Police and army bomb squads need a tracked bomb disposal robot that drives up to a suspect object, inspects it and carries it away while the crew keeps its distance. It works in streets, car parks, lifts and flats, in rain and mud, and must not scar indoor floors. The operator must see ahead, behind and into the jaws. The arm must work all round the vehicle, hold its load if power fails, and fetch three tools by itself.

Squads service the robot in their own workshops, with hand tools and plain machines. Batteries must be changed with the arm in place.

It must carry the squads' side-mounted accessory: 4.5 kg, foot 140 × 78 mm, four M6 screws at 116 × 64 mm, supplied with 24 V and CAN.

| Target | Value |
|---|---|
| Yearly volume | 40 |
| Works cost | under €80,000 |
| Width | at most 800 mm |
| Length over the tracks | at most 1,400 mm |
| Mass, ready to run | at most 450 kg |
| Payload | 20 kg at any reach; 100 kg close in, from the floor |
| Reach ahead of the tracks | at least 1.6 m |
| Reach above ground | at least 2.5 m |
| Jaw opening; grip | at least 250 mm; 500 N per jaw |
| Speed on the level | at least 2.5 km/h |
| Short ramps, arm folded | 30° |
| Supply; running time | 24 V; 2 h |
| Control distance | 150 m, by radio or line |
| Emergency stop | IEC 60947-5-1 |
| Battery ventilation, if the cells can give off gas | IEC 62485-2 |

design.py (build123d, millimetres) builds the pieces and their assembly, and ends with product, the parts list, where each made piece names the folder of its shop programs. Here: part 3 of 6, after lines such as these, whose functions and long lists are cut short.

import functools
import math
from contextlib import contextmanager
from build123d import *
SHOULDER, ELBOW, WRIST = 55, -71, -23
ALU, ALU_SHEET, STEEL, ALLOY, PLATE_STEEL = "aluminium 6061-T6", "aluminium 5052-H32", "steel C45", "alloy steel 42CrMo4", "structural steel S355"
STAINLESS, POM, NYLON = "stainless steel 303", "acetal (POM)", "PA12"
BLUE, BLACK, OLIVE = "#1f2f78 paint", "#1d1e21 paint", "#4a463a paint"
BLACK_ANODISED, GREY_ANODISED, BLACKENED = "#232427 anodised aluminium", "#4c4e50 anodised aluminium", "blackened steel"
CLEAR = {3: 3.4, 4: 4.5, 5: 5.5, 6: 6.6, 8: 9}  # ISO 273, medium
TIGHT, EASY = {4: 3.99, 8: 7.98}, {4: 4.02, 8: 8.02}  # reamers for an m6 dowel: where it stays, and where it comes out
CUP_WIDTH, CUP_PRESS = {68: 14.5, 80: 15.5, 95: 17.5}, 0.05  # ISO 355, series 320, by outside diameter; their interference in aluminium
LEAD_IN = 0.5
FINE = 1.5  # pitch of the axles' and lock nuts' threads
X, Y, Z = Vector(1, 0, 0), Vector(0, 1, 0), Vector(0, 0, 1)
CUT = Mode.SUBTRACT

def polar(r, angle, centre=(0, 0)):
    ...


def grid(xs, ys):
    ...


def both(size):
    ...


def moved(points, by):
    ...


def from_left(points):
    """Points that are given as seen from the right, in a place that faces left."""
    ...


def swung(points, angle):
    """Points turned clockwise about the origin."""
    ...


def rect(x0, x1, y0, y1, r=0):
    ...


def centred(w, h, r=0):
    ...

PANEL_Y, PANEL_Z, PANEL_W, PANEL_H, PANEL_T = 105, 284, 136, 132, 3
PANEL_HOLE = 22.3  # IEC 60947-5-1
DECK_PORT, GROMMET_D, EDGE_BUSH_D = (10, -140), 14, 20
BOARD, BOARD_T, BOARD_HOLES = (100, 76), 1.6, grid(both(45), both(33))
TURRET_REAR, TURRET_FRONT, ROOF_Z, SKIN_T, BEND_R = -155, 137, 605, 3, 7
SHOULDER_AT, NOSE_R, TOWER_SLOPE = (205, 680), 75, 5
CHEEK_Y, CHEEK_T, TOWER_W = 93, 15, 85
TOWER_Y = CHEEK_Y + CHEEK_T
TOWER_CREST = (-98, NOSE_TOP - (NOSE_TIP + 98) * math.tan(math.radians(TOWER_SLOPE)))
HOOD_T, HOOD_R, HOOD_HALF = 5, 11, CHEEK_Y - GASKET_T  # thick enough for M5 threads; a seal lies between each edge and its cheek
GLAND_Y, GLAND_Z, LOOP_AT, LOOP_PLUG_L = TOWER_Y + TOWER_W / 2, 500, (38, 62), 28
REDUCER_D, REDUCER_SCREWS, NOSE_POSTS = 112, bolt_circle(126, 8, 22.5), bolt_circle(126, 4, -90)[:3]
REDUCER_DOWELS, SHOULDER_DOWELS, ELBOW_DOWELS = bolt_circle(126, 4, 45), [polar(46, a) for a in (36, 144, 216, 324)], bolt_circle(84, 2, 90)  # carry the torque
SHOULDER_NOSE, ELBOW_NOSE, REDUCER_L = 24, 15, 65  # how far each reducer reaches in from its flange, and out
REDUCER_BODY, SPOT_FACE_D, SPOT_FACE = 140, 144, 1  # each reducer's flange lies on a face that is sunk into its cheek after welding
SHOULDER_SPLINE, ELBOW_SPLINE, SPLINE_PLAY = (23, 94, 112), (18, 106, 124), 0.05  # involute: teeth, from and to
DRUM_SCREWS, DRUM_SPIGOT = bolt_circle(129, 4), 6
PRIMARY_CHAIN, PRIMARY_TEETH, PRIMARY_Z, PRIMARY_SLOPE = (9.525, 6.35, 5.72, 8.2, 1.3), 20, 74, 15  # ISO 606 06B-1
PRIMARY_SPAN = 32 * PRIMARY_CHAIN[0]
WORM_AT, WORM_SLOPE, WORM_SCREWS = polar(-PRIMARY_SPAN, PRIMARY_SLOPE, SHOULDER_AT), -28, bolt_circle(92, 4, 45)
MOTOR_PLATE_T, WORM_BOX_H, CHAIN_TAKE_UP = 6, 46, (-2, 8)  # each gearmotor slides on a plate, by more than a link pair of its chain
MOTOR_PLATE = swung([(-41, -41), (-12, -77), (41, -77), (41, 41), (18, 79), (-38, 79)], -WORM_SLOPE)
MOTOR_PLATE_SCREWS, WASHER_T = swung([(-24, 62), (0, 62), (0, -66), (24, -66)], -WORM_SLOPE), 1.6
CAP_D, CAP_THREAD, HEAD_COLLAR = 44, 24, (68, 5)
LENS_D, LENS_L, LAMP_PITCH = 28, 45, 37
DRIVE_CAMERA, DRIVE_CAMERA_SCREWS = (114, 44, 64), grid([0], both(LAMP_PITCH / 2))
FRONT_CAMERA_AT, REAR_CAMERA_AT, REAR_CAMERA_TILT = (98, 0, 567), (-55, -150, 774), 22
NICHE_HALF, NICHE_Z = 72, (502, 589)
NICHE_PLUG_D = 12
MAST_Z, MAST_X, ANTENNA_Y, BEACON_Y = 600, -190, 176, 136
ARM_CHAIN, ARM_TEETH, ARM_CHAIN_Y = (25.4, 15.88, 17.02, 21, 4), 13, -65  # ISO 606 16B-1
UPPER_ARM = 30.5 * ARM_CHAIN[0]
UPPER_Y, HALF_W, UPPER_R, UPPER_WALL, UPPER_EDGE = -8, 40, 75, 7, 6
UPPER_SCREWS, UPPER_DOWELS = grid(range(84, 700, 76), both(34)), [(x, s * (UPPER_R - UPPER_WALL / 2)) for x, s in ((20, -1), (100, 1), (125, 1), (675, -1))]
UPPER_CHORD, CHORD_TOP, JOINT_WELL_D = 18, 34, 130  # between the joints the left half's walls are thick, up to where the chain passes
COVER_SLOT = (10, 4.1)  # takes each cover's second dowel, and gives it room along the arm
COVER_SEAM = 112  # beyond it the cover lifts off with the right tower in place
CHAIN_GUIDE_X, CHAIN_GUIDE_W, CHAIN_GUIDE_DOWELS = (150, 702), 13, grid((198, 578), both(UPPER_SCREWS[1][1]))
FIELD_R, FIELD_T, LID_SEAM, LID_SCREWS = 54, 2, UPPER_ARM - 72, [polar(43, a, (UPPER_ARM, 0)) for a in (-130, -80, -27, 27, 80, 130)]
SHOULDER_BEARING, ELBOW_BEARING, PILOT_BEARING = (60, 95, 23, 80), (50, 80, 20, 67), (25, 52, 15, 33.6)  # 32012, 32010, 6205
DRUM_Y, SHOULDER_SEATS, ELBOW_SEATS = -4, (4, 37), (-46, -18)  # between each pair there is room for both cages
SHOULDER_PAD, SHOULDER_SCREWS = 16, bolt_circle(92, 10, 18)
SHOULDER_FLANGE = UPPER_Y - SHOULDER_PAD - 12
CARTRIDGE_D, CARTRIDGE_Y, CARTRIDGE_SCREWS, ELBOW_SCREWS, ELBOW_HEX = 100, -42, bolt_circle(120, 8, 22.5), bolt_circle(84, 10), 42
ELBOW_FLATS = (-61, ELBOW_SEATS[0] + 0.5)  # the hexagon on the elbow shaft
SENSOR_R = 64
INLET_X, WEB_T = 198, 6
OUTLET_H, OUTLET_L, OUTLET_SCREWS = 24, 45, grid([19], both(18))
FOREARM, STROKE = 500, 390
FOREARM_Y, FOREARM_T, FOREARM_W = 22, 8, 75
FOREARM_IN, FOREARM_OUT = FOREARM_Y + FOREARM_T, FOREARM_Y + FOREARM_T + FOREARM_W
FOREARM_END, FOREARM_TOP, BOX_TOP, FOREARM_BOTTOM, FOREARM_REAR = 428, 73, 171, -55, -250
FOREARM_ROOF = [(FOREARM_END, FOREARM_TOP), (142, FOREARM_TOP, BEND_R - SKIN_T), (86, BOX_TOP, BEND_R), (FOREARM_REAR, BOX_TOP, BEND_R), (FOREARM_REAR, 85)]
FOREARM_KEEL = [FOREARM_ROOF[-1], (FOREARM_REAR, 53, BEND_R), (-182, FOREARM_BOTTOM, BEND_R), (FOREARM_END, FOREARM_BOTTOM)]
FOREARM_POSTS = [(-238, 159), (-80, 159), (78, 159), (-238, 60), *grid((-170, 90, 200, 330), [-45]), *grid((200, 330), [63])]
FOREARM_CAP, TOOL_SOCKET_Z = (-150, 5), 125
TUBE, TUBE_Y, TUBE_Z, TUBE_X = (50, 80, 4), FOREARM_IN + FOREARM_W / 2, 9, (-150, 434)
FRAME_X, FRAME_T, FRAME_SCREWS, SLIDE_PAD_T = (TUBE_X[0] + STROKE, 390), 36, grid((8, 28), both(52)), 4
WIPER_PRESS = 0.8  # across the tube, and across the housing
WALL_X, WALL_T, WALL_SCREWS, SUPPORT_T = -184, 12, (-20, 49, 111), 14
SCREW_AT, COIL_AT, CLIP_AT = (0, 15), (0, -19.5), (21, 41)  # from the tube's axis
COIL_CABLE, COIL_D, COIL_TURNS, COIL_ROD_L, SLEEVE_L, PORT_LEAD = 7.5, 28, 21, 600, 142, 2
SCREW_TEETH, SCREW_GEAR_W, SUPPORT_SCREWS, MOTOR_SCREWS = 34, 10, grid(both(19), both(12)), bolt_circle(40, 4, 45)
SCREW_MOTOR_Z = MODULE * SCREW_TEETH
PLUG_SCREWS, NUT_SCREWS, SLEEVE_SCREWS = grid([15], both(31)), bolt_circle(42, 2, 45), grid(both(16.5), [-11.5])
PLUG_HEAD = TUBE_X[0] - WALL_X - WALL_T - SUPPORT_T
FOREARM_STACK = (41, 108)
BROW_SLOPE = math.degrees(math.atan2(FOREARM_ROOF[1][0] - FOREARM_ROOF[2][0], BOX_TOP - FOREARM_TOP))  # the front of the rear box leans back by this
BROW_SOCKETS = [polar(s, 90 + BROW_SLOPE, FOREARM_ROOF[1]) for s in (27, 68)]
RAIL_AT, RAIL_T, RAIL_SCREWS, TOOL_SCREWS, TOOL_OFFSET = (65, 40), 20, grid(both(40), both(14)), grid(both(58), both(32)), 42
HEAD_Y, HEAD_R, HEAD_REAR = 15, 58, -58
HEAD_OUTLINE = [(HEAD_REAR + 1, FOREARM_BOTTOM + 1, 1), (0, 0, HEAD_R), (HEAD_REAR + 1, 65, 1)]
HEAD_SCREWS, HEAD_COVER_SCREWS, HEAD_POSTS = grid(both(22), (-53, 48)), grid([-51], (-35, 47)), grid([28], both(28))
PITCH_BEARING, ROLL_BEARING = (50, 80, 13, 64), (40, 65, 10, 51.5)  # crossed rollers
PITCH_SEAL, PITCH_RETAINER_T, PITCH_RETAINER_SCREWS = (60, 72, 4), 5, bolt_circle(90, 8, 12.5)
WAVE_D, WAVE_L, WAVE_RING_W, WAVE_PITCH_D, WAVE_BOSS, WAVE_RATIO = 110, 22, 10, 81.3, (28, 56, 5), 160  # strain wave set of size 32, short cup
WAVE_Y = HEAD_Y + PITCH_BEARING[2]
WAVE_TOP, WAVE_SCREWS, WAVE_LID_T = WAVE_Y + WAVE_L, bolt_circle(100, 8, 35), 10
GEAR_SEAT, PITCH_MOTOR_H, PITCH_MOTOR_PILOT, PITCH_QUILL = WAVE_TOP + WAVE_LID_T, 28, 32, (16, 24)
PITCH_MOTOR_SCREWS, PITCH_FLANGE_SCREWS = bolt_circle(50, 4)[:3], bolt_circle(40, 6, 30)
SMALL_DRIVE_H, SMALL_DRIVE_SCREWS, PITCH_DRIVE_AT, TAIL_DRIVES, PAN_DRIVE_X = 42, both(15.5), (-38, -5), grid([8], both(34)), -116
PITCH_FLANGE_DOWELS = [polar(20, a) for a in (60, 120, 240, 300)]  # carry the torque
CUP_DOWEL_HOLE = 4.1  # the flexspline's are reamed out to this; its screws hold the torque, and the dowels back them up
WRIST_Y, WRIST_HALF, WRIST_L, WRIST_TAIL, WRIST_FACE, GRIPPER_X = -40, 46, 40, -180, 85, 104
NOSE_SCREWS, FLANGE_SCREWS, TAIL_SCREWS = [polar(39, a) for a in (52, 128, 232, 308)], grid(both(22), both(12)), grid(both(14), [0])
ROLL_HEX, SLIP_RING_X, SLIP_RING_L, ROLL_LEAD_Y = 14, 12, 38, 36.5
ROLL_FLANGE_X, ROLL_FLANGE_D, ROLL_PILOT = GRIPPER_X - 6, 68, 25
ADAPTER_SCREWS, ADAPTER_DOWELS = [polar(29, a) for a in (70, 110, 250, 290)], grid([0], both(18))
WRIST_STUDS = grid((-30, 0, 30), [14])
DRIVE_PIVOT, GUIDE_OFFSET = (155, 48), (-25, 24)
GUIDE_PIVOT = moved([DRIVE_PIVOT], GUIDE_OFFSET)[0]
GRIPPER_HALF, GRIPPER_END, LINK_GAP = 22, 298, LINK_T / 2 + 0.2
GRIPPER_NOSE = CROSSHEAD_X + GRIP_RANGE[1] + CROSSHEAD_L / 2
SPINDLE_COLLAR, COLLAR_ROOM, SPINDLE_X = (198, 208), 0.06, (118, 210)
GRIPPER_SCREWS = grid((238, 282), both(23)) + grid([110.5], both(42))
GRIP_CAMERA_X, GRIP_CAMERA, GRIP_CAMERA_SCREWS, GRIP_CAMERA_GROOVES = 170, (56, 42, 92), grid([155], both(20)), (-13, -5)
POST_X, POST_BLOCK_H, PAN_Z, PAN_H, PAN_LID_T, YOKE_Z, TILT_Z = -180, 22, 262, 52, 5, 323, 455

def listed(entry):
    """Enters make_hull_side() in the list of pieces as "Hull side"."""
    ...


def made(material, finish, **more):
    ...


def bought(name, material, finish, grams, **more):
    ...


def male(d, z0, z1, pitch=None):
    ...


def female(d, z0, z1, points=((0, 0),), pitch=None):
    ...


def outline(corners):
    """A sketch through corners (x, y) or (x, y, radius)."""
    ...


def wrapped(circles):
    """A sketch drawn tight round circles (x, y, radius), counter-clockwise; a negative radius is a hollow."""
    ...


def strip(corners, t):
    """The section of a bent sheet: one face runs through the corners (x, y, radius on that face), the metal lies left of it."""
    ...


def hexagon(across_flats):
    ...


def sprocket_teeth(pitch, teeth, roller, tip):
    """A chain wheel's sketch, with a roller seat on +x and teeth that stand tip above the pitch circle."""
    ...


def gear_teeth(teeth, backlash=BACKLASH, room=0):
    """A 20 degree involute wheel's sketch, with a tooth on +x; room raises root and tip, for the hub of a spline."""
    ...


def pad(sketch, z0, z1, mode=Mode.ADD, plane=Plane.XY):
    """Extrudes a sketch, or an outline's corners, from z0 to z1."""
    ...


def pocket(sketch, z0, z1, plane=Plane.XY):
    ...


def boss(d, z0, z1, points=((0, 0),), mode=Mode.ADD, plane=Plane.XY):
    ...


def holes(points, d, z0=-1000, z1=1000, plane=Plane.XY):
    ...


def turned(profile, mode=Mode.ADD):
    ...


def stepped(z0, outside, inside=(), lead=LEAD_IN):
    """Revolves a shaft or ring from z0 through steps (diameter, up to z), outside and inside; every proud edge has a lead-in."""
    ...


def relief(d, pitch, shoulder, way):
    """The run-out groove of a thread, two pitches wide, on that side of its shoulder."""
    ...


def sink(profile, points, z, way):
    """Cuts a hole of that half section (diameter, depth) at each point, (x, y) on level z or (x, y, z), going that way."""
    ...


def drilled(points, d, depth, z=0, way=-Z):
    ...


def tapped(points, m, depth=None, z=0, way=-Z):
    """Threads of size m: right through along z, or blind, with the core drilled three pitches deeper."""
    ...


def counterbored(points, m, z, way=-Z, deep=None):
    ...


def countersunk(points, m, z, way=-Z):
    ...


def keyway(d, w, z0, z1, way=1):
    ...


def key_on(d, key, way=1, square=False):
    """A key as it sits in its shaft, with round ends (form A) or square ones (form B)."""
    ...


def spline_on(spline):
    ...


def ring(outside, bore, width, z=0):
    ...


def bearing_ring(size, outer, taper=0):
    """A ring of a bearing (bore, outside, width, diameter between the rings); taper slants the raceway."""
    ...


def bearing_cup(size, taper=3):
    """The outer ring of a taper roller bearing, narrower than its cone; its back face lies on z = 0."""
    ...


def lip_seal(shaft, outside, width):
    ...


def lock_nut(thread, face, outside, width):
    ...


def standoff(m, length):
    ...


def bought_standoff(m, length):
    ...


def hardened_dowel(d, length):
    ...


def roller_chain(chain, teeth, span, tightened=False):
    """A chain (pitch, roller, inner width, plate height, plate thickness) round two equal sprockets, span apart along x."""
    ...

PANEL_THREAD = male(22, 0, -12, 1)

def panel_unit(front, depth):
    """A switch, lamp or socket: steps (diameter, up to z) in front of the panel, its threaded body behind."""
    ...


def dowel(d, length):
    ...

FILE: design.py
@bought("miniature servo drive 24 V 8 A for brushless or brushed motors, CAN, with 12-bit current limit, brake output and encoder input", "aluminium", "black anodised aluminium", 30)
def make_small_drive():
    with BuildPart() as part:
        pad(centred(38, 12, 2), 0, 3)
        pad(centred(24, 12, 1), 3, SMALL_DRIVE_H)
        holes(grid(SMALL_DRIVE_SCREWS, [0]), CLEAR[3])
    return part.part


@made(NYLON, "black plastic")
def make_camera_niche():
    back = FRONT_CAMERA_AT[0] - DRIVE_CAMERA[2] / 2 - 1
    with BuildPart() as part:
        pad(rect(back - 3, TURRET_FRONT - HOOD_T, *both(NICHE_HALF + 3)), NICHE_Z[0] - 3, ROOF_Z - HOOD_T)
        chamfer(part.edges().group_by(Axis.Z)[-1].sort_by(Axis.X)[-1], HOOD_R - HOOD_T)
        pocket(rect(back, TURRET_FRONT, *both(NICHE_HALF)), *NICHE_Z)
        holes(moved(DRIVE_CAMERA_SCREWS, FRONT_CAMERA_AT), CLEAR[4], NICHE_Z[1], ROOF_Z)
        holes(moved(DRIVE_CAMERA_SCREWS, FRONT_CAMERA_AT), NICHE_PLUG_D, 0, NICHE_Z[0])  # the driver's way
        holes(grid((-LAMP_PITCH, 0, LAMP_PITCH), [FRONT_CAMERA_AT[2]]), 10, plane=Plane.YZ)
    return part.part


@bought("push-in sealing plug for a 12 mm hole", "rubber EPDM", "black rubber", 1)
def make_niche_plug():  # rain leaves the niche over its sill, and stays out of the turret
    with BuildPart() as part:
        stepped(-5, [(NICHE_PLUG_D + 1.5, 0), (16, 1.5)], lead=1)
    return part.part


@made(ALU, BLACK_ANODISED)
def make_drive_camera_housing():
    width, height, length = DRIVE_CAMERA
    eyes = grid((-LAMP_PITCH, 0, LAMP_PITCH), [0])
    with BuildPart() as part:
        pad(centred(width, height, 18), *both(length / 2))
        holes(eyes, LENS_D + 0.2, length / 2 - LENS_L, length)
        holes(eyes, 9)
        holes([(y, x) for x, y in DRIVE_CAMERA_SCREWS], CLEAR[4], plane=Plane.XZ)
    return part.part


def bullet(window):
    with BuildPart() as part:
        turned([(0, -LENS_L), (LENS_D, -LENS_L, 1), (LENS_D, 2), (window, 2), (window - 4, -1), (0, 0.5)])
    return part.part


@bought("sealed colour bullet camera 28 x 47, 24 V 1.5 W", "aluminium and glass", "#10141c plastic", 60)
def make_bullet_camera():
    return bullet(18)


@bought("sealed LED spot lamp 28 x 47, 24 V 3 W", "aluminium and glass", "chrome", 50)
def make_spot_lamp():
    return bullet(25)


def rear_camera_place():
    return Pos(REAR_CAMERA_AT) * Rot(0, -REAR_CAMERA_TILT, 0)


@made(ALU, BLACK)
def make_camera_wedge():
    """Between the tower's sloping top and the rear camera, which looks down at the tracks."""
    seat = [(rear_camera_place() * Pos(x, 0, -DRIVE_CAMERA[1] / 2)).position for x in (22, 0, -16)]
    foot = [(p.X, TOWER_CREST[1] + (p.X - TOWER_CREST[0]) * math.tan(math.radians(TOWER_SLOPE))) for p in seat[::-2]]
    with BuildPart() as part:
        pad(foot + [(p.X, p.Z) for p in seat[::2]], *both(25))
        tapped([(seat[1].X, seat[1].Z, y) for _, y in DRIVE_CAMERA_SCREWS], 4, 8, way=Vector(polar(1, REAR_CAMERA_TILT - 90)))
    return part.part


@made(ALU, BLACK)
def make_mast_bracket():
    with BuildPart() as part:
        pad([(TURRET_REAR, 116), (TURRET_REAR, 193), (-210, 193, 10), (-210, 116, 10)], MAST_Z - 12, MAST_Z)
        tapped(grid([MAST_X], (ANTENNA_Y, BEACON_Y)), 12)
    return part.part


@bought("omnidirectional antenna 2.4 GHz, 24 x 156, stud M12", "GRP", "#b9b8ac plastic", 110, threads=male(12, 0, -14))
def make_antenna():
    with BuildPart() as part:
        stepped(-14, [(12, 0), (24, 156)], lead=1.5)
    return part.part


@bought("LED beacon on stalk, blue, 24 V 2 W, stud M12", "PC", "#3a35b0 plastic", 120, threads=male(12, 0, -14))
def make_beacon():
    with BuildPart() as part:
        turned([(0, -14), (12, -14), (12, 0), (18, 0), (18, 72), (44, 78), (44, 126, 8), (0, 126)])
    return part.part


# ---------------------------------------------------------------- shoulder and elbow drives

SHOULDER_MOTOR = "brushless servo worm gear motor 24 V 300 W, 0.95 N m at 3000 rpm and 15 A, 28 to 1, with Hall sensors, spring brake and encoder"
ELBOW_MOTOR = "brushless servo worm gear motor 24 V 200 W, 0.64 N m at 3000 rpm and 10 A, 28 to 1, with Hall sensors, spring brake and encoder"
SHOULDER_REDUCER = "three-stage planetary reducer 140 x 66, 80 to 1, case-hardened, 1000 N m at 1.5 rpm, 1300 peak, splined output"
ELBOW_REDUCER = "three-stage planetary reducer 140 x 66, 64 to 1, case-hardened, 600 N m at 2 rpm, 800 peak, splined output"


def worm_gearmotor(length):
    with BuildPart() as part:
        pad(centred(84, 84, 12), MOTOR_PLATE_T, MOTOR_PLATE_T + WORM_BOX_H)
        for d, x0, x1 in ((44, -20, 42), (63, 42, length), (56, length, length + 29), (40, length + 29, length + 44)):  # worm, motor, brake, encoder
            boss(d, x0, x1, [(31, 32.5)], plane=Plane.YZ)
        holes([(0, 0)], 14.1, 12, 70)
        counterbored(WORM_SCREWS, 6, MOTOR_PLATE_T + WORM_BOX_H, deep=6.5)
    return part.part


def keyed_shaft(z0, key=(5, 57, 77)):
    with BuildPart() as part:
        stepped(z0, [(14, key[2] + 1)])
        key_on(14, key, square=True)
    return part.part


@bought(SHOULDER_MOTOR, "aluminium and steel", "grey paint", 3900)
def make_shoulder_gearmotor():
    return worm_gearmotor(166)


@bought(SHOULDER_MOTOR, "steel", "steel", 90)
def make_shoulder_gearmotor_shaft():
    return keyed_shaft(12)


@bought(ELBOW_MOTOR, "aluminium and steel", "grey paint", 3300)
def make_elbow_gearmotor():
    return worm_gearmotor(140)


@bought(ELBOW_MOTOR, "steel", "steel", 90)
def make_elbow_gearmotor_shaft():
    return keyed_shaft(12)


@made(PLATE_STEEL, "zinc steel")
def make_motor_plate():  # levered back until the chain sags by 4; its screws then hold 4,200 N, and the chain pulls with 600
    with BuildPart() as part:
        pad([(x, y, 10) for x, y in MOTOR_PLATE], 0, MOTOR_PLATE_T)
        holes([(0, 0)], 60)
        tapped(swung(WORM_SCREWS, -WORM_SLOPE), 6)
        for screw in MOTOR_PLATE_SCREWS:
            pocket(wrapped([(*polar(end, PRIMARY_SLOPE, screw), CLEAR[6] / 2) for end in CHAIN_TAKE_UP]), 0, MOTOR_PLATE_T)
    return part.part


@listed({"bought": "ISO7089 M6", "finish": "stainless steel"})
def make_slot_washer():
    return ring(12, 6.4, WASHER_T)


def primary_wheel(z0, hub):
    with BuildPart() as part:
        pad(sprocket_teeth(PRIMARY_CHAIN[0], PRIMARY_TEETH, PRIMARY_CHAIN[1], 1.5), PRIMARY_Z - 2.6, PRIMARY_Z + 2.6)
        stepped(z0, hub)
        holes([(0, 0)], 13.96)  # pressed
        keyway(14, 5, 0, 90)
    return part.part


@bought("friction torque limiter 10 to 30 N m with sprocket 06B-1, 20 teeth, bore 14", "steel", "steel", 380)
def make_slip_clutch():
    return primary_wheel(54, [(40, 60), (44, 64), (48, 79)])


@bought("sprocket 06B-1, 20 teeth, bore 14 with keyway", "steel", "steel", 220)
def make_input_sprocket():
    return primary_wheel(REDUCER_L + 1, [(36, 82)])


@bought("roller chain 06B-1, simplex, 84 pitches", "steel", "grey steel", 330)
def make_primary_chain():
    return roller_chain(PRIMARY_CHAIN, PRIMARY_TEETH, PRIMARY_SPAN)


def hub_end(spline):
    return spline[2] - TOWER_Y + 3


def reducer(nose, spline):
    """The output hub lies in the nose, and the gears in the body. The last stage has four planets of module 1.5 in a ring of 108:
    30 wide at the shoulder and 18 at the elbow, their roots bear 285 and 250 MPa when the clutches slip."""
    with BuildPart() as part:
        stepped(-nose, [(90, -8), (REDUCER_D - 0.05, -SPOT_FACE), (REDUCER_BODY, REDUCER_L)], [(70.1, hub_end(spline) - 8), (80.1, hub_end(spline)), (14.1, REDUCER_L)])
        counterbored(REDUCER_SCREWS, 8, REDUCER_L, deep=10)
        holes(REDUCER_DOWELS, TIGHT[8], -SPOT_FACE, 12)
        holes(NOSE_POSTS, 5, REDUCER_L - 10, REDUCER_L)
    return part.part


def reducer_output(nose, spline):
    with BuildPart() as part:
        stepped(-nose, [(70, hub_end(spline) - 8), (80, hub_end(spline))])
        pocket(gear_teeth(spline[0], -SPLINE_PLAY, 1), -nose, hub_end(spline) - 2)
    return part.part


def reducer_input(spline):
    return keyed_shaft(hub_end(spline) + 0.5, (5, REDUCER_L + 2, 81))


@bought_standoff(5, TOWER_W - REDUCER_L)
def make_nose_post():
    return standoff(5, TOWER_W - REDUCER_L)


@bought(SHOULDER_REDUCER, "steel", "dark grey paint", 6900, threads=female(5, REDUCER_L, REDUCER_L - 10, NOSE_POSTS))
def make_shoulder_reducer():
    return reducer(SHOULDER_NOSE, SHOULDER_SPLINE)


@bought(SHOULDER_REDUCER, "steel", "steel", 560)
def make_shoulder_reducer_output():
    return reducer_output(SHOULDER_NOSE, SHOULDER_SPLINE)


@bought(SHOULDER_REDUCER, "steel", "steel", 60)
def make_shoulder_reducer_input():
    return reducer_input(SHOULDER_SPLINE)


@bought(ELBOW_REDUCER, "steel", "dark grey paint", 6200, threads=female(5, REDUCER_L, REDUCER_L - 10, NOSE_POSTS))
def make_elbow_reducer():
    return reducer(ELBOW_NOSE, ELBOW_SPLINE)


@bought(ELBOW_REDUCER, "steel", "steel", 840)
def make_elbow_reducer_output():
    return reducer_output(ELBOW_NOSE, ELBOW_SPLINE)


@bought(ELBOW_REDUCER, "steel", "steel", 60)
def make_elbow_reducer_input():
    return reducer_input(ELBOW_SPLINE)


# ---------------------------------------------------------------- shoulder; z is the robot's y

@made(ALU, BLACK_ANODISED)
def make_shoulder_drum():
    bore, end = SHOULDER_BEARING[1] - CUP_PRESS, CHEEK_Y + DRUM_SPIGOT  # both cups are pressed against the rib between them
    with BuildPart() as part:
        stepped(DRUM_Y, [(148, CHEEK_Y), (REDUCER_D - 0.05, end)], [(bore, SHOULDER_SEATS[0] + SHOULDER_BEARING[2]), (85, SHOULDER_SEATS[1]), (bore, end)], lead=1)
        tapped(REDUCER_SCREWS, 8, 22, CHEEK_Y)
        tapped(DRUM_SCREWS, 6, 18, CHEEK_Y)
    return part.part


@made(ALLOY, BLACKENED, threads=male(60, 72, 59, 2))
def make_shoulder_shaft():
    with BuildPart() as part:
        stepped(SHOULDER_FLANGE, [(110, UPPER_Y - SHOULDER_PAD), (71.85, SHOULDER_SEATS[0]), (SHOULDER_BEARING[0], 72), (40.5, SHOULDER_SPLINE[2])],
                [(PILOT_BEARING[1] - 0.01, SHOULDER_FLANGE + PILOT_BEARING[2]), (42, SHOULDER_FLANGE + 20), (22, SHOULDER_SPLINE[2])])
        spline_on(SHOULDER_SPLINE)  # 50 MPa on the flanks at 1,250 N m; the bearing nut passes over it
        holes([(0, 0)], 22)
        holes(SHOULDER_SCREWS, CLEAR[8])
        holes(SHOULDER_DOWELS, TIGHT[8])
    return part.part


@bought("taper roller bearing 32012, 60 x 95 x 23", "bearing steel", "ground steel", 380)
def make_shoulder_bearing_cone():
    return bearing_ring(SHOULDER_BEARING, False, 3)


@bought("taper roller bearing 32012, 60 x 95 x 23", "bearing steel", "ground steel", 210)
def make_shoulder_bearing_cup():
    return bearing_cup(SHOULDER_BEARING)


@bought("self-locking bearing nut KM12, M60 x 2", "steel", "steel", 170, threads=female(60, 0, 11, pitch=2))
def make_shoulder_nut():
    return lock_nut(60, 73, 80, 11)


@bought("shaft seal 72 x 95 x 7", "rubber NBR", "black rubber", 18)
def make_shoulder_seal():
    return lip_seal(71.85, SHOULDER_BEARING[1], 7)


@bought("magnetic encoder ring 140 x 116 x 2, absolute track", "ferrite rubber on steel", "black plastic", 50)
def make_magnet_ring():
    return ring(140, 116, 2)


@bought("absolute magnetic read head M12, 5 V", "brass", "nickel", 25, threads=male(12, 0, 30))
def make_read_head():
    with BuildPart() as part:
        stepped(0, [(12, 30)])
    return part.part


# ---------------------------------------------------------------- upper arm and elbow

def arm_outline(r):
    return rect(-r, UPPER_ARM + r, -r, r, r)

@made(ALU, BLACK)
def make_upper_arm():
    """The left half, which carries both joints; z runs from its outer face to the seam."""
    with BuildPart() as part:
        pad(arm_outline(UPPER_R), 0, HALF_W)
        fillet(part.edges().group_by(Axis.Z)[0], UPPER_EDGE)
        pocket(arm_outline(UPPER_R - UPPER_WALL), CHORD_TOP, HALF_W)
        pocket(rect(0, UPPER_ARM, *both(UPPER_R - UPPER_CHORD)), SHOULDER_PAD, CHORD_TOP)
        holes([(0, 0), (UPPER_ARM, 0)], JOINT_WELL_D, SHOULDER_PAD, CHORD_TOP)
        pocket(rect(105, UPPER_ARM - 115, *both(UPPER_R - UPPER_CHORD), 12), WEB_T, SHOULDER_PAD)
        boss(12, WEB_T, HALF_W, UPPER_SCREWS + CHAIN_GUIDE_DOWELS)
        holes([(0, 0)], 72)
        holes([(UPPER_ARM, 0)], CARTRIDGE_D)
        holes([(INLET_X, 0)], PANEL_HOLE)
        tapped(SHOULDER_SCREWS, 8)
        holes(SHOULDER_DOWELS, EASY[8])
        tapped(moved(CARTRIDGE_SCREWS, (UPPER_ARM, 0)), 6)
        tapped([(SENSOR_R, 0)], 12)
        tapped(UPPER_SCREWS, 5, 14, HALF_W)
        drilled(UPPER_DOWELS + CHAIN_GUIDE_DOWELS, TIGHT[4], 10, HALF_W)
    return part.part


def upper_arm_shell(way):
    """The right half, on that side of its cross seam; z runs from the left half to the raised field."""
    with BuildPart() as part:
        pad(arm_outline(UPPER_R), 0, HALF_W)
        fillet(part.edges().group_by(Axis.Z)[-1], UPPER_EDGE)
        pad(arm_outline(FIELD_R), HALF_W, HALF_W + FIELD_T)
        pocket(rect(LID_SEAM, 2 * UPPER_ARM, *both(UPPER_R)), HALF_W, HALF_W + FIELD_T)
        pocket(arm_outline(UPPER_R - UPPER_WALL), 0, HALF_W - 4)
        pocket(rect(LID_SEAM + 8, UPPER_ARM + 30, *both(24), 20), 0, HALF_W)  # the harness turns into the elbow shaft here
        tapped(LID_SCREWS, 4)
        boss(10, 0, HALF_W, UPPER_SCREWS[:2])
        holes([(0, 0)], 52)
        counterbored(UPPER_SCREWS, 5, HALF_W + FIELD_T, deep=4)
        drilled(UPPER_DOWELS[::2], EASY[4], 10, 0, Z)
        for at in UPPER_DOWELS[1::2]:
            pocket(Pos(at) * outline(centred(*COVER_SLOT, COVER_SLOT[1] / 2)), 0, 10)
        pocket(rect(COVER_SEAM + way * 0.2, COVER_SEAM - way * UPPER_ARM, *both(2 * UPPER_R)), 0, 2 * HALF_W)
    return part.part


@made(ALU, BLACK)
def make_upper_arm_cover():
    return upper_arm_shell(1)


@made(ALU, BLACK)
def make_shoulder_cover():
    return upper_arm_shell(-1)


@made(ALU, BLACK)
def make_elbow_lid():  # the end of the raised field
    with BuildPart() as part:
        end = UPPER_ARM + FIELD_R
        pad([(LID_SEAM + 0.3, -FIELD_R), (end, -FIELD_R, FIELD_R), (end, FIELD_R, FIELD_R), (LID_SEAM + 0.3, FIELD_R)], 0, FIELD_T)
        holes(LID_SCREWS, CLEAR[4])
    return part.part


@bought("snap-in cable clip for cable 9, bore 9.5, base 20 x 20 for bonding", "PA6", "black plastic", 1)
def make_harness_clip():  # bonded with epoxy; it keeps the harness off the elbow sprocket and lets it twist
    eye = [(0, 6)]
    with BuildPart() as part:
        pad(centred(20, 20, 2), 0, 1)
        boss(11.5, *both(5), eye, plane=Plane.YZ)
        holes(eye, 9.5, plane=Plane.YZ)
        pocket(rect(*both(5), -6, 0), 3, 9)
    return part.part


@made(POM, "white plastic")
def make_chain_guide():  # the slack strand slides on it, and the cover's screws pass through it
    with BuildPart() as part:
        pad(rect(*CHAIN_GUIDE_X, *both(CHAIN_GUIDE_W / 2)), 0, HALF_W - 4)
        holes([(x, 0) for x, _ in UPPER_SCREWS[2::2]], 6.5)
        drilled([(x, 0) for x, _ in CHAIN_GUIDE_DOWELS[::2]], 4.5, 10, 0, Z)
    return part.part


@hardened_dowel(8, 20)
def make_torque_dowel():
    return dowel(8, 20)


@hardened_dowel(4, 16)
def make_locating_dowel():
    return dowel(4, 16)


def arm_teeth():
    pad(sprocket_teeth(ARM_CHAIN[0], ARM_TEETH, ARM_CHAIN[1], 2), -ARM_CHAIN_Y - 8, -ARM_CHAIN_Y + 8)


@made(ALLOY, BLACKENED)
def make_elbow_drive_sprocket():  # z is the distance to the right of the centre plane
    with BuildPart() as part:
        stepped(-SHOULDER_FLANGE - PILOT_BEARING[2], [(PILOT_BEARING[0] + 0.01, -SHOULDER_FLANGE), (32, 44), (42, 89), (30.5, ELBOW_SPLINE[2])])
        arm_teeth()
        spline_on(ELBOW_SPLINE)  # 43 MPa on the flanks at 660 N m; being short, it follows 0.2 of offset between the towers
    return part.part


@listed({"bought": "BEARING 6205"})
def make_pilot_bearing_inner():
    return bearing_ring(PILOT_BEARING, False)


@listed({"bought": "BEARING 6205"})
def make_pilot_bearing_outer():
    return bearing_ring(PILOT_BEARING, True)


@bought("shaft seal 42 x 52 x 5", "rubber NBR", "black rubber", 8)
def make_sprocket_seal():
    return lip_seal(42, 52, 5)


@made(ALLOY, BLACKENED)
def make_elbow_sprocket():
    with BuildPart() as part:
        stepped(-ELBOW_SEATS[0], [(63, -ARM_CHAIN_Y)])
        arm_teeth()
        pocket(hexagon(ELBOW_HEX), 0, 100)
        holes([(0, 0)], 62, 64, 100)
    return part.part


@bought("roller chain 16B-1, simplex, 69 pitches, closed by an M12 chain turnbuckle", "steel", "grey steel", 5000)
def make_elbow_chain():
    return roller_chain(ARM_CHAIN, ARM_TEETH, UPPER_ARM, tightened=True)  # the turnbuckle travels 204 and never meets a sprocket


@made(ALU, BLACK_ANODISED)
def make_elbow_cartridge():  # z is the robot's y
    seat, bore = ELBOW_SEATS[1] + ELBOW_BEARING[2], ELBOW_BEARING[1] - CUP_PRESS  # both cups are pressed against the rib between them
    with BuildPart() as part:
        stepped(CARTRIDGE_Y, [(CARTRIDGE_D - 0.15, UPPER_Y), (138, UPPER_Y + 12), (90, seat + 9)], [(bore, ELBOW_SEATS[0] + ELBOW_BEARING[2]), (72, ELBOW_SEATS[1]), (bore, seat + 9)])
        counterbored(CARTRIDGE_SCREWS, 6, UPPER_Y + 12, deep=6.5)
    return part.part


@made(ALLOY, BLACKENED, threads=male(40, -74, -63.5, FINE))
def make_elbow_shaft():  # z is the robot's y
    with BuildPart() as part:
        stepped(-74, [(40, ELBOW_FLATS[0]), (ELBOW_BEARING[0], ELBOW_SEATS[1] + ELBOW_BEARING[2]), (60, FOREARM_Y - 10), (108, FOREARM_Y), (49.95, FOREARM_Y + 6)], [(28, FOREARM_Y + 6)])
        relief(40, FINE, ELBOW_FLATS[0], -1)
        with BuildSketch(Plane.XY.offset(ELBOW_FLATS[0])):
            Circle(30)
            Polygon(*hexagon(ELBOW_HEX - 0.08), align=None, rotation=90, mode=CUT)
        extrude(amount=ELBOW_FLATS[1] - ELBOW_FLATS[0], mode=CUT)
        tapped(ELBOW_SCREWS, 8)
        holes(ELBOW_DOWELS, EASY[8])
    return part.part


@bought("taper roller bearing 32010, 50 x 80 x 20", "bearing steel", "ground steel", 240)
def make_elbow_bearing_cone():
    return bearing_ring(ELBOW_BEARING, False, 3)


@bought("taper roller bearing 32010, 50 x 80 x 20", "bearing steel", "ground steel", 130)
def make_elbow_bearing_cup():
    return bearing_cup(ELBOW_BEARING)


@bought("shaft seal 60 x 80 x 7", "rubber NBR", "black rubber", 15)
def make_elbow_seal():
    return lip_seal(60, ELBOW_BEARING[1], 7)


@made(NYLON, "black plastic")
def make_cable_outlet():  # turns the cable loop backward along the turret's roof
    top = OUTLET_H + 20
    with BuildPart() as part:
        pad(rect(-OUTLET_L, 27, *both(26), 6), 0, top)
        pocket(rect(PANEL_T - OUTLET_L, 11, *both(17), 2), 0, top - 4)
        holes([(0, OUTLET_H)], PANEL_HOLE, -OUTLET_L, 0, Plane.YZ)
        counterbored(OUTLET_SCREWS, 5, top, deep=top - 15)
    return part.part


@bought("keyed hybrid connector M22, 2 poles 30 A and 10 poles 5 A, plug and panel socket", "zinc", "black plastic", 70, threads=PANEL_THREAD)
def make_loop_plug():
    with BuildPart() as part:
        panel_unit([(30, 4), (26, 8), (31, 22), (25, LOOP_PLUG_L)], 12)
    return part.part


# ---------------------------------------------------------------- forearm and telescope

def forearm_plate(t):
    pad(FOREARM_ROOF[:-1] + FOREARM_KEEL[1:], 0, t)
    holes([p for x in FRAME_X for p in moved(FRAME_SCREWS, (x, TUBE_Z))], CLEAR[6])
    holes([(WALL_X + WALL_T / 2, TUBE_Z + z) for z in WALL_SCREWS], CLEAR[6])


@made(ALU, BLACK)
def make_forearm_plate():
    with BuildPart() as part:
        forearm_plate(FOREARM_T)
        holes([(0, 0)], 50)
        holes(ELBOW_SCREWS, CLEAR[8], plane=Plane.XY.rotated((0, 0, -ELBOW)))
        holes(ELBOW_DOWELS, TIGHT[8], plane=Plane.XY.rotated((0, 0, -ELBOW)))
        tapped(FOREARM_POSTS, 5)
        tapped([(0, SENSOR_R)], 12)
        tapped(moved(BOARD_HOLES, FOREARM_STACK), 3)
    return part.part


@made(ALU, BLACK, threads=female(CAP_THREAD, 0, SKIN_T, [FOREARM_CAP], 1))
def make_forearm_cover():
    with BuildPart() as part:
        forearm_plate(SKIN_T)
        holes(FOREARM_POSTS, CLEAR[5])
        holes(moved(RAIL_SCREWS, RAIL_AT), CLEAR[6])
        holes([FOREARM_CAP], CAP_THREAD)  # M24 x 1
    return part.part


@made(ALU_SHEET, BLACK)
def make_forearm_roof():
    with BuildPart() as part:
        pad(strip(FOREARM_ROOF, SKIN_T), *both(FOREARM_W / 2))
        holes([(POST_X, 0)], EDGE_BUSH_D, -BOX_TOP, SKIN_T - BOX_TOP, Plane.XZ)
        holes([(TOOL_SOCKET_Z, 0)], PANEL_HOLE, FOREARM_REAR, FOREARM_REAR + SKIN_T, Plane.YZ)
        drilled(BROW_SOCKETS, PANEL_HOLE, SKIN_T + 1, way=Vector(polar(-1, BROW_SLOPE)))
    return part.part


@bought("short circular signal socket 22 mm with screw cap, 5 poles, 3 A, key B", "zinc", "nickel", 45, threads=male(22, 0, -8, 1))
def make_accessory_socket():
    with BuildPart() as part:
        panel_unit([(30, 4), (26, 8), (32, 18)], 5)
    return part.part


@made(ALU_SHEET, BLACK)
def make_forearm_keel():
    with BuildPart() as part:
        pad(strip(FOREARM_KEEL, SKIN_T), *both(FOREARM_W / 2))
    return part.part


@made(ALU, BLACK)
def make_roof_rib():  # carries the camera's post from the roof to the plate
    top = BOX_TOP - SKIN_T
    with BuildPart() as part:
        pad([(FOREARM_IN, top - 38), (FOREARM_IN + 8, top - 38), (FOREARM_OUT - 4, top - 10), (FOREARM_OUT - 4, top), (FOREARM_IN, top)], 0, FOREARM_T)
    return part.part


@made(ALU, BLACK_ANODISED)
def make_guide_frame():
    with BuildPart() as part:
        pad(centred(FOREARM_W, 121, 4), 0, FRAME_T)
        pocket(centred(TUBE[0] + 2 * SLIDE_PAD_T, TUBE[1] + 2 * SLIDE_PAD_T, 7), 0, FRAME_T)
        for plane in (Plane.XZ, Plane.YZ):
            holes([(0, FRAME_T / 2)], 10.2, plane=plane)
        for s in both(1):
            tapped([(s * FOREARM_W / 2, y, z) for z, y in FRAME_SCREWS], 6, 15, way=X * -s)
    return part.part


@made(POM, "white plastic")
def make_slide_pad():  # faced to suit the measured tube, for 0.1 of play
    with BuildPart() as part:
        stepped(-6, [(10.28, 0), (30, SLIDE_PAD_T - 0.1)])
    return part.part


@made("rubber NBR", "black rubber")
def make_tube_wiper():  # its inner edge wipes the tube, and its outer edge seals the housing's mouth
    with BuildPart() as part:
        pad(centred(FOREARM_W + WIPER_PRESS, FOREARM_TOP - FOREARM_BOTTOM - 2 * SKIN_T + WIPER_PRESS), 0, 2)
        pocket(centred(TUBE[0] - WIPER_PRESS, TUBE[1] - WIPER_PRESS, TUBE[2] - WIPER_PRESS / 2), 0, 2)
    return part.part


@made(ALU, BLACK_ANODISED)
def make_sliding_tube():
    width, height, wall = TUBE
    with BuildPart() as part:
        pad(centred(width, height, wall), 0, TUBE_X[1] - TUBE_X[0])
        pocket(centred(width - 2 * wall, height - 2 * wall), 0, TUBE_X[1] - TUBE_X[0])
        holes([(y, z) for z, y in PLUG_SCREWS], CLEAR[5], plane=Plane.YZ)
    return part.part


@made(ALU, BLACK_ANODISED)
def make_tube_flange():
    with BuildPart() as part:
        pad(rect(*both(FOREARM_W / 2), -63, 57, 4), 0, FOREARM + HEAD_REAR - TUBE_X[1])
        pocket(centred(TUBE[0] - 2 * TUBE[2], TUBE[1] - 2 * TUBE[2], 2), 0, 20)
        holes(HEAD_SCREWS, CLEAR[6])
    return part.part


@made(ALU, "aluminium")
def make_tube_plug():  # its lug stops the stroke
    with BuildPart() as part:
        pad(rect(*both(TUBE[0] / 2), -TUBE[1] / 2 - 8, TUBE[1] / 2, 4), -PLUG_HEAD, 0)
        pad(centred(TUBE[0] - 2 * TUBE[2] - 0.2, TUBE[1] - 2 * TUBE[2] - 0.2, 3), 0, 40)
        holes([SCREW_AT], 30)
        sink([(0, 0), (COIL_D + 1 + 2 * PORT_LEAD, 0), (COIL_D + 1, PORT_LEAD), (COIL_D + 1, 60), (0, 60)], [COIL_AT], -PLUG_HEAD, Z)
        tapped(moved(NUT_SCREWS, SCREW_AT), 5, 11, 40)
        tapped(moved(SLEEVE_SCREWS, COIL_AT), 4, 9, 40)
        for s in both(1):
            tapped([(s * (TUBE[0] / 2 - TUBE[2] - 0.1), y, z) for z, y in PLUG_SCREWS], 5, 7, way=X * -s)
    return part.part


@made(NYLON, "black plastic")
def make_coil_sleeve():  # stows the coiled cable apart from the screw; its end grips the cable's tail and steadies the rod
    tail = (COIL_CABLE - COIL_D) / 2
    with BuildPart() as part:
        boss(COIL_D + 4, 0, SLEEVE_L)
        pad(rect(*both(20.5), -15.8, -4, 3), 0, 4)
        holes([(0, 0)], COIL_D + 1, 0, SLEEVE_L - 10)
        holes([(0, 0)], 10.5)
        holes([(tail, 0)], COIL_CABLE, SLEEVE_L - 10, SLEEVE_L)
        pocket(rect(-COIL_D, tail, *both(3)), SLEEVE_L - 20, SLEEVE_L)
        holes(SLEEVE_SCREWS, CLEAR[4])
    return part.part


@made(ALU, GREY_ANODISED, threads=male(10, 1 - WALL_T, 0))
def make_coil_rod():  # carries the coiled cable over the whole stroke
    with BuildPart() as part:
        stepped(1 - WALL_T, [(10, COIL_ROD_L)])
    return part.part


LEAD_SCREW = "lead screw Tr20 x 4, 490 long, with bronze flange nut and thrust bearing support"


@bought(LEAD_SCREW, "steel", "steel", 1000)
def make_lead_screw():
    with BuildPart() as part:
        stepped(-21, [(12, WALL_T + SUPPORT_T), (20, 470)])
        pocket(rect(5, 7, *both(6)), -21, -1)
    return part.part


@bought(LEAD_SCREW, "bronze", "bronze", 190)
def make_lead_nut():
    with BuildPart() as part:
        pad(wrapped([(*NUT_SCREWS[1], 5.5), (0, 0, 17), (*NUT_SCREWS[0], 5.5), (0, 0, 17)]), 0, 6)
        boss(29.95, -34, 0)
        holes([(0, 0)], 20.1)
        holes(NUT_SCREWS, CLEAR[5])
    return part.part


@bought(LEAD_SCREW, "steel", "blackened steel", 230)
def make_screw_support():
    with BuildPart() as part:
        boss(33.95, 0, WALL_T)
        pad(centred(48, 38, 4), WALL_T, WALL_T + SUPPORT_T)
        holes([(0, 0)], 12.05)
        counterbored(SUPPORT_SCREWS, 4, WALL_T + SUPPORT_T, deep=4.5)
    return part.part


@made(ALU, "aluminium")
def make_screw_wall():
    with BuildPart() as part:
        motor = (0, SCREW_AT[1] + SCREW_MOTOR_Z)
        pad(rect(*both(FOREARM_W / 2), -36, 119, 3), 0, WALL_T)
        tapped([COIL_AT], 10)
        holes([SCREW_AT], 34)
        holes([motor], 26)
        tapped([CLIP_AT, *moved(SUPPORT_SCREWS, SCREW_AT)], 4)
        counterbored(moved(MOTOR_SCREWS, motor), 5, 0, Z)
        for s in both(1):
            tapped([(s * FOREARM_W / 2, y, WALL_T / 2) for y in WALL_SCREWS], 6, 15, way=X * -s)
    return part.part


@bought("P-clip for cable 7.5, hole 4.5", "stainless steel", "stainless steel", 3)
def make_cable_clip():
    with BuildPart() as part:
        pad(rect(-5, 10, *both(4)), 0, 1.5)
        boss(COIL_CABLE + 2, *both(4), [(10, 5)], plane=Plane.XZ)
        holes([(10, 5)], COIL_CABLE, plane=Plane.XZ)
        holes([(0, 0)], CLEAR[4])
    return part.part


@made(STEEL, BLACKENED)
def make_screw_gear():
    with BuildPart() as part:
        pad(gear_teeth(SCREW_TEETH), 0, SCREW_GEAR_W)
        turned([(0, SCREW_GEAR_W), (26, SCREW_GEAR_W), (26, 20, LEAD_IN), (0, 20)])
        holes([(0, 0)], 12.02)
        holes([(0, 15)], 5, 0, 20, Plane.YZ)  # M5
    return part.part


SCREW_MOTOR = "brushless servo planetary gear motor 24 V 200 W, 0.64 N m at 3000 rpm and 10 A, 5 to 1, with Hall sensors, spring brake and multiturn encoder"
PITCH_MOTOR = "brushless worm gear motor 24 V 90 W, 0.12 N m at 7200 rpm, 18 to 1, hollow shaft 24 x 16, with Hall sensors, brake, slip clutch and multiturn output encoder"
PITCH_REDUCER = "strain wave reducer, short cup component set 32, 110 x 22, 160 to 1, 96 N m at 2000 rpm, 151 N m at 500 rpm, 261 N m peak"
ROLL_MOTOR = "brushless planetary gear motor 24 V 70 W, 300 to 1, with Hall sensors, brake and index encoder"


def round_gearmotor(shaft, length, motor=(50, -55)):
    """Encoder and brake, motor (diameter, up to z), 52 mm gearbox and pilot."""
    stepped(-length, [(44, -118), motor, (52, 0), (25.95, 3)], lead=1)
    holes([(0, 0)], shaft + 0.1, -20, 3)
    holes(MOTOR_SCREWS, 5, -10, 0)


@bought(SCREW_MOTOR, "steel", "grey paint", 1900, threads=female(5, 0, -10, MOTOR_SCREWS))
def make_telescope_gearmotor():
    with BuildPart() as part:
        round_gearmotor(12, 156, (66, -36))
    return part.part


@bought(SCREW_MOTOR, "steel", "steel", 45)
def make_telescope_gearmotor_shaft():
    with BuildPart() as part:
        stepped(-20, [(12, 33)])
        pocket(rect(5, 7, *both(6)), 13, 33)
    return part.part


@made(ALU, BLACK_ANODISED)
def make_tool_rail():
    with BuildPart() as part:
        pad(centred(140, 78, 4), 0, RAIL_T)
        tapped(RAIL_SCREWS + TOOL_SCREWS, 6)
    return part.part


@bought("side-mounted EOD accessory with sight camera, mount and its own key-locked control unit, 24 V, CAN", "aluminium", "#2a2c30 paint", 4500)
def make_side_tool():
    axis = Plane.YZ
    with BuildPart() as part:
        pad(centred(140, 78, 4), 0, 8)
        pad(centred(100, 64, 4), 8, TOOL_OFFSET + 30)
        for d, x0, x1 in ((52, -215, -50), (46, -50, 380), (72, 380, 520)):
            boss(d, x0, x1, [(0, TOOL_OFFSET)], plane=axis)
        chamfer(part.edges().sort_by(Axis.X)[-1], 14)
        for angle in range(-30, 211, 60):
            way = Vector(0, *polar(1, angle))
            drilled([tuple(Vector(x, 0, TOOL_OFFSET) + way * 37) for x in (410, 450, 490)], 20, 4, way=-way)
        pad(rect(-30, 40, -50, -30), TOOL_OFFSET - 12, TOOL_OFFSET + 12)
        boss(52, -55, 110, [(-68, TOOL_OFFSET)], plane=axis)
        holes(TOOL_SCREWS, CLEAR[6], 0, 8)
    return part.part


@bought("push-on end cap 52", "PVC", "#c0392b plastic", 20)
def make_tool_cap():
    with BuildPart() as part:
        turned([(0, 0), (52, 0), (52, -24), (56, -24), (56, 3, 2), (0, 3)])
    return part.part


@made(ALU, BLACK_ANODISED)
def make_wrist_head():
    """z runs from its cover to the right."""
    room, ledge, shoulder, width = (FOREARM_OUT - y for y in (GEAR_SEAT - 1, WAVE_TOP - WAVE_RING_W, WAVE_Y, HEAD_Y))
    with BuildPart() as part:
        pad(wrapped(HEAD_OUTLINE), 0, width)
        for d, floor in ((WAVE_D + 0.6, room), (WAVE_D, ledge), (86, shoulder - 3), (72, width)):
            holes([(0, 0)], d, 0, floor)
        holes([(0, 0)], PITCH_BEARING[1], shoulder, width)
        pocket(rect(-80, 0, -24, 38), 0, room)  # motor and cable pass into the tube
        tapped(WAVE_SCREWS, 5, 11, ledge, Z)
        tapped(PITCH_RETAINER_SCREWS, 4, 8, width)
        tapped(HEAD_COVER_SCREWS, 4, 8, 0, Z)
        tapped([(HEAD_REAR, TUBE_Z + z, FOREARM_W / 2 + y) for y, z in HEAD_SCREWS], 6, 14, way=X)
    return part.part


@made(ALU, BLACK_ANODISED, threads=female(CAP_THREAD, 0, SKIN_T, pitch=1))
def make_wrist_head_cover():
    with BuildPart() as part:
        pad(wrapped(HEAD_OUTLINE), 0, SKIN_T)
        stepped(-HEAD_COLLAR[1], [(HEAD_COLLAR[0], 0)], [(CAP_D + 2, 0)], lead=0)  # collar round the cap
        holes(HEAD_COVER_SCREWS, CLEAR[4])
        holes(HEAD_POSTS, CLEAR[5])
        holes([(0, 0)], CAP_THREAD)  # M24 x 1
    return part.part


@bought_standoff(5, FOREARM_OUT - GEAR_SEAT)
def make_head_post():
    return standoff(5, FOREARM_OUT - GEAR_SEAT)


@bought(PITCH_REDUCER, "ductile iron", "steel", 300)
def make_circular_spline():  # here and in the rest of the pitch drive, z is the robot's y
    with BuildPart() as part:
        stepped(WAVE_TOP - WAVE_RING_W, [(WAVE_D - 0.04, WAVE_TOP)], [(WAVE_PITCH_D + 0.1, WAVE_TOP)])
        holes(from_left(WAVE_SCREWS), CLEAR[5])
    return part.part


@bought(PITCH_REDUCER, "steel", "steel", 90)
def make_flexspline():
    bore, hub, t = WAVE_BOSS
    floor, wall = WAVE_Y + t, 0.7
    with BuildPart() as part:
        stepped(WAVE_Y, [(hub, floor - wall), (WAVE_PITCH_D, WAVE_TOP)], [(bore, floor), (WAVE_PITCH_D - 2 * wall, WAVE_TOP)], lead=0)
        holes(PITCH_FLANGE_SCREWS, CLEAR[6])
        holes(PITCH_FLANGE_DOWELS, CUP_DOWEL_HOLE)
    return part.part


@bought(PITCH_REDUCER, "steel", "steel", 170)
def make_wave_generator():
    with BuildPart() as part:
        stepped(WAVE_TOP - 9, [(WAVE_PITCH_D - 1.5, WAVE_TOP - 1)], [(PITCH_QUILL[1] - 0.02, WAVE_TOP - 1)])
    return part.part


@made(ALU, "aluminium")
def make_reducer_lid():  # shuts the grease in and centres the gearmotor
    with BuildPart() as part:
        stepped(WAVE_TOP, [(WAVE_D - 0.05, GEAR_SEAT)], [(86, WAVE_TOP + 1.5), (PITCH_MOTOR_PILOT, GEAR_SEAT)])
        holes(from_left(WAVE_SCREWS), CLEAR[5])
        countersunk(PITCH_MOTOR_SCREWS, 4, WAVE_TOP + 1.5, Z)
        tapped(HEAD_POSTS, 5)
        tapped(from_left(moved(grid([0], SMALL_DRIVE_SCREWS), PITCH_DRIVE_AT)), 3)
    return part.part


@bought(PITCH_MOTOR, "aluminium and steel", "grey paint", 950, threads=female(4, GEAR_SEAT, GEAR_SEAT + 9, PITCH_MOTOR_SCREWS))
def make_pitch_gearmotor():  # gives the wave generator 1.3 N m at 400 rpm
    with BuildPart() as part:
        stepped(GEAR_SEAT - 5, [(PITCH_MOTOR_PILOT - 0.04, GEAR_SEAT), (62, GEAR_SEAT + PITCH_MOTOR_H)])
        for d, x0, x1 in ((19, -62, 18), (36, -165, -62), (32, -196, -165)):  # worm, motor, brake
            boss(d, x0, x1, [(-25, GEAR_SEAT + 10)], plane=Plane.YZ)
        holes([(0, 0)], PITCH_QUILL[1] + 0.1)
        holes(PITCH_MOTOR_SCREWS, 4, GEAR_SEAT, GEAR_SEAT + 9)
    return part.part


@bought(PITCH_MOTOR, "steel", "steel", 90)
def make_pitch_gearmotor_output():
    top = GEAR_SEAT + PITCH_MOTOR_H
    with BuildPart() as part:
        stepped(WAVE_TOP - 9, [(PITCH_QUILL[1], WAVE_TOP - 1), (28, GEAR_SEAT - 5.5), (PITCH_QUILL[1], top)], [(PITCH_QUILL[0], top)])
    return part.part


@made(ALLOY, BLACKENED)
def make_pitch_shaft():  # clamped between flexspline and wrist body; its tube keeps the cables off the gearmotor's shaft
    foot, top = WRIST_Y + WRIST_HALF, GEAR_SEAT + PITCH_MOTOR_H + 1
    with BuildPart() as part:
        stepped(foot - 5, [(19.96, foot), (PITCH_SEAL[0], HEAD_Y), (PITCH_BEARING[0], WAVE_Y), (WAVE_BOSS[0] - 0.04, WAVE_Y + WAVE_BOSS[2]), (PITCH_QUILL[0] - 1, top)], [(11, top)])
        turned([(0, foot - 5), (17.5, foot - 5), (11, foot + 4), (0, foot + 4)], CUT)  # the cables bend out of its flared mouth
        holes(PITCH_FLANGE_SCREWS, CLEAR[6])
        holes(PITCH_FLANGE_DOWELS, TIGHT[4])
    return part.part


@hardened_dowel(4, 35)
def make_pitch_dowel():  # 130 MPa of shear when the clutch slips
    return dowel(4, 35)


@bought("thin crossed roller bearing 50 x 80 x 13, static 20 kN", "bearing steel", "ground steel", 110)
def make_pitch_bearing_inner():
    return bearing_ring(PITCH_BEARING, False)


@bought("thin crossed roller bearing 50 x 80 x 13, static 20 kN", "bearing steel", "ground steel", 160)
def make_pitch_bearing_outer():
    return bearing_ring(PITCH_BEARING, True)


@made(ALU, BLACK_ANODISED)
def make_pitch_retainer():
    with BuildPart() as part:
        stepped(0, [(100, PITCH_RETAINER_T)], [(PITCH_SEAL[1], PITCH_RETAINER_T)])
        holes(PITCH_RETAINER_SCREWS, CLEAR[4])
    return part.part


@bought("shaft seal 60 x 72 x 4", "rubber NBR", "black rubber", 8)
def make_pitch_seal():
    return lip_seal(*PITCH_SEAL)


def wrist_section(inset=0):
    """Flat toward the forearm, round on the free side."""
    half = WRIST_HALF - inset
    return [(half, -half, 12 - min(inset, 6)), (half, half, 12 - min(inset, 6)), (-half, half, 36 - inset), (-half, -half, 36 - inset)]


@made(ALU, GREY_ANODISED)
def make_wrist_body():
    with BuildPart() as part:
        pad(wrist_section(), *both(WRIST_L))
        holes([(0, 0)], 60, 10 - WRIST_L, WRIST_L)
        holes([(0, 0)], 68, WRIST_L - 4.5, WRIST_L)
        holes([(0, 0)], 26)
        holes(MOTOR_SCREWS, CLEAR[5])
        tapped(NOSE_SCREWS, 4, 12, WRIST_L)
        holes([(0, 0)], 20, 0, WRIST_HALF, Plane.YZ)
        holes([(v, u) for u, v in PITCH_FLANGE_SCREWS], 6, 0, WRIST_HALF, Plane.YZ)  # M6
        drilled([(WRIST_HALF, -v, u) for u, v in PITCH_FLANGE_DOWELS], EASY[4], 10, way=-X)
        holes([(0, SLIP_RING_X + 8)], 5, 0, WRIST_HALF, Plane.XZ)  # M5, holds the slip ring
        holes([(ROLL_LEAD_Y, 0)], 11, -WRIST_L, 0)  # the leads to and from the tail
        tapped([p for at in TAIL_DRIVES for p in moved(grid(SMALL_DRIVE_SCREWS, [0]), at)], 3, 6, -WRIST_L, Z)
        tapped([(y, -WRIST_HALF, x) for x, y in WRIST_STUDS], 6, 7, way=Y)
    return part.part


@bought("locating pin 12 x 26 with stud M6", "steel", "blackened steel", 24, threads=male(6, 0, -6))
def make_wrist_stud():
    with BuildPart() as part:
        stepped(-6, [(6, 0), (12, 26)])
    return part.part


@made(NYLON, "#55585c plastic")
def make_wrist_tail():
    with BuildPart() as part:
        pad(wrist_section(), WRIST_TAIL, -WRIST_L)
        chamfer(part.edges().group_by(Axis.Z)[0], 8)
        pocket(wrist_section(3), WRIST_TAIL + 10, -WRIST_L)
        pocket(wrist_section(10), WRIST_TAIL + 3, -WRIST_L)
        holes(TAIL_SCREWS, CLEAR[4])
    return part.part


@made(ALU, GREY_ANODISED)
def make_wrist_nose():
    seat = WRIST_FACE - ROLL_BEARING[2]
    with BuildPart() as part:
        turned([(60, WRIST_L - 4, LEAD_IN), (67.95, WRIST_L - 4, LEAD_IN), (67.95, WRIST_L), (2 * WRIST_HALF, WRIST_L, LEAD_IN), (2 * WRIST_HALF, 65), (87, WRIST_FACE),
                (ROLL_BEARING[1], WRIST_FACE, LEAD_IN), (ROLL_BEARING[1], seat), (60, seat)])
        holes(NOSE_SCREWS, CLEAR[4])
    return part.part


@made(ALU, GREY_ANODISED)
def make_roll_retainer():
    with BuildPart() as part:
        stepped(0, [(87, 5)], [(55, 5)])
        holes(NOSE_SCREWS, CLEAR[4])
    return part.part


@bought("shaft seal 45 x 55 x 4", "rubber NBR", "black rubber", 6)
def make_roll_seal():
    return lip_seal(45, 55, 4)


@bought(ROLL_MOTOR, "steel", "grey paint", 1300, threads=female(5, 0, -10, MOTOR_SCREWS) + female(4, -137, -129, TAIL_SCREWS))
def make_roll_gearmotor():
    with BuildPart() as part:
        round_gearmotor(17, 137)
        holes(TAIL_SCREWS, 4, -137, -129)
    return part.part


@bought(ROLL_MOTOR, "steel", "steel", 80)
def make_roll_gearmotor_shaft():
    with BuildPart() as part:
        stepped(-20, [(17, 16)])
        pad(hexagon(ROLL_HEX - 0.06), 16, 34)
    return part.part


@made(ALLOY, BLACKENED, threads=male(40, 65, 76, FINE))
def make_roll_shaft():
    with BuildPart() as part:
        stepped(-23, [(25, 65), (ROLL_BEARING[0], WRIST_FACE), (45, ROLL_FLANGE_X - 7), (ROLL_FLANGE_D, ROLL_FLANGE_X)], [(ROLL_HEX, ROLL_FLANGE_X - 4), (ROLL_PILOT, ROLL_FLANGE_X)])
        pocket(hexagon(ROLL_HEX), -23, -3)
        tapped(ADAPTER_SCREWS, 5)
        drilled(ADAPTER_DOWELS, EASY[4], 7, ROLL_FLANGE_X)
        holes([(0, 59)], 9, 0, 20, Plane.YZ)  # the slip ring's leads
    return part.part


@bought("thin crossed roller bearing 40 x 65 x 10", "bearing steel", "ground steel", 60)
def make_roll_bearing_inner():
    return bearing_ring(ROLL_BEARING, False)


@bought("thin crossed roller bearing 40 x 65 x 10", "bearing steel", "ground steel", 100)
def make_roll_bearing_outer():
    return bearing_ring(ROLL_BEARING, True)


@bought("through-bore slip ring 25 x 52 x 38, 3 ways 6 A and 9 ways 1 A", "aluminium", "black plastic", 90)
def make_slip_ring_stator():
    return ring(52, 38.1, SLIP_RING_L)


@bought("through-bore slip ring 25 x 52 x 38, 3 ways 6 A and 9 ways 1 A", "PBT", "brass", 40)
def make_slip_ring_rotor():
    return ring(38, 25.06, SLIP_RING_L)

# ---------------------------------------------------------------- gripper

def gripper_half(pin_hole):
    """The outer face lies on z = 0, the seam on top."""
    pad([(GRIPPER_X, -84, 6), (147, -84, 14), (GRIPPER_END, -31, 4), (GRIPPER_END, 31, 4), (147, 84, 14), (GRIPPER_X, 84, 6)], 0, GRIPPER_HALF - LINK_GAP)
    pad(rect(GRIPPER_X, 117, *both(50), 2), 0, GRIPPER_HALF)
    pad(rect(GRIPPER_NOSE, GRIPPER_END, *both(28), 2), 0, GRIPPER_HALF)
    pocket(rect(168, GRIPPER_END - 5, *both(18.2), 4.5), GRIPPER_HALF - 18, GRIPPER_HALF)  # the spindle drive
    pocket(rect(SPINDLE_COLLAR[0] - COLLAR_ROOM, SPINDLE_COLLAR[1] + COLLAR_ROOM, *both(25), 4.5), GRIPPER_HALF - 18, GRIPPER_HALF)  # its collar
    holes([(x, s * y) for x, y in (DRIVE_PIVOT, GUIDE_PIVOT) for s in both(1)], pin_hole)
    pocket(rect(90, 180, *both(5), 4.5), GRIPPER_HALF - 14, GRIPPER_HALF)  # cable way
    tapped([(GRIPPER_X, y, GRIPPER_HALF - z) for y, z in FLANGE_SCREWS[1::2]], 5, 11, way=X)
    drilled([(GRIPPER_X, 0, GRIPPER_HALF - ADAPTER_DOWELS[1][1])], EASY[4], 7, way=X)


@made(ALU, GREY_ANODISED)
def make_gripper_body():
    with BuildPart() as part:
        gripper_half(TIGHT[8])
        tapped(GRIPPER_SCREWS, 4, 10, GRIPPER_HALF)
    return part.part


@made(ALU, GREY_ANODISED)
def make_gripper_lid():
    with BuildPart() as part:
        gripper_half(EASY[8])
        counterbored(GRIPPER_SCREWS, 4, 0, Z, 3)
        tapped(GRIP_CAMERA_SCREWS, 4)
        holes([(137, 0)], 7)  # the camera's lead
    return part.part


@made("aluminium 7075-T6", GREY_ANODISED)
def make_gripper_adapter():  # stays on the gripper, which comes off the wrist by four screws from the front; a pilot centres it and two dowels clock it
    with BuildPart() as part:
        stepped(ROLL_FLANGE_X - 3, [(ROLL_PILOT - 0.03, ROLL_FLANGE_X), (ROLL_FLANGE_D, GRIPPER_X)], [(ROLL_HEX, GRIPPER_X)])
        countersunk(FLANGE_SCREWS, 5, ROLL_FLANGE_X, Z)
        holes(ADAPTER_SCREWS, CLEAR[5])
        holes(ADAPTER_DOWELS, TIGHT[4])
    return part.part
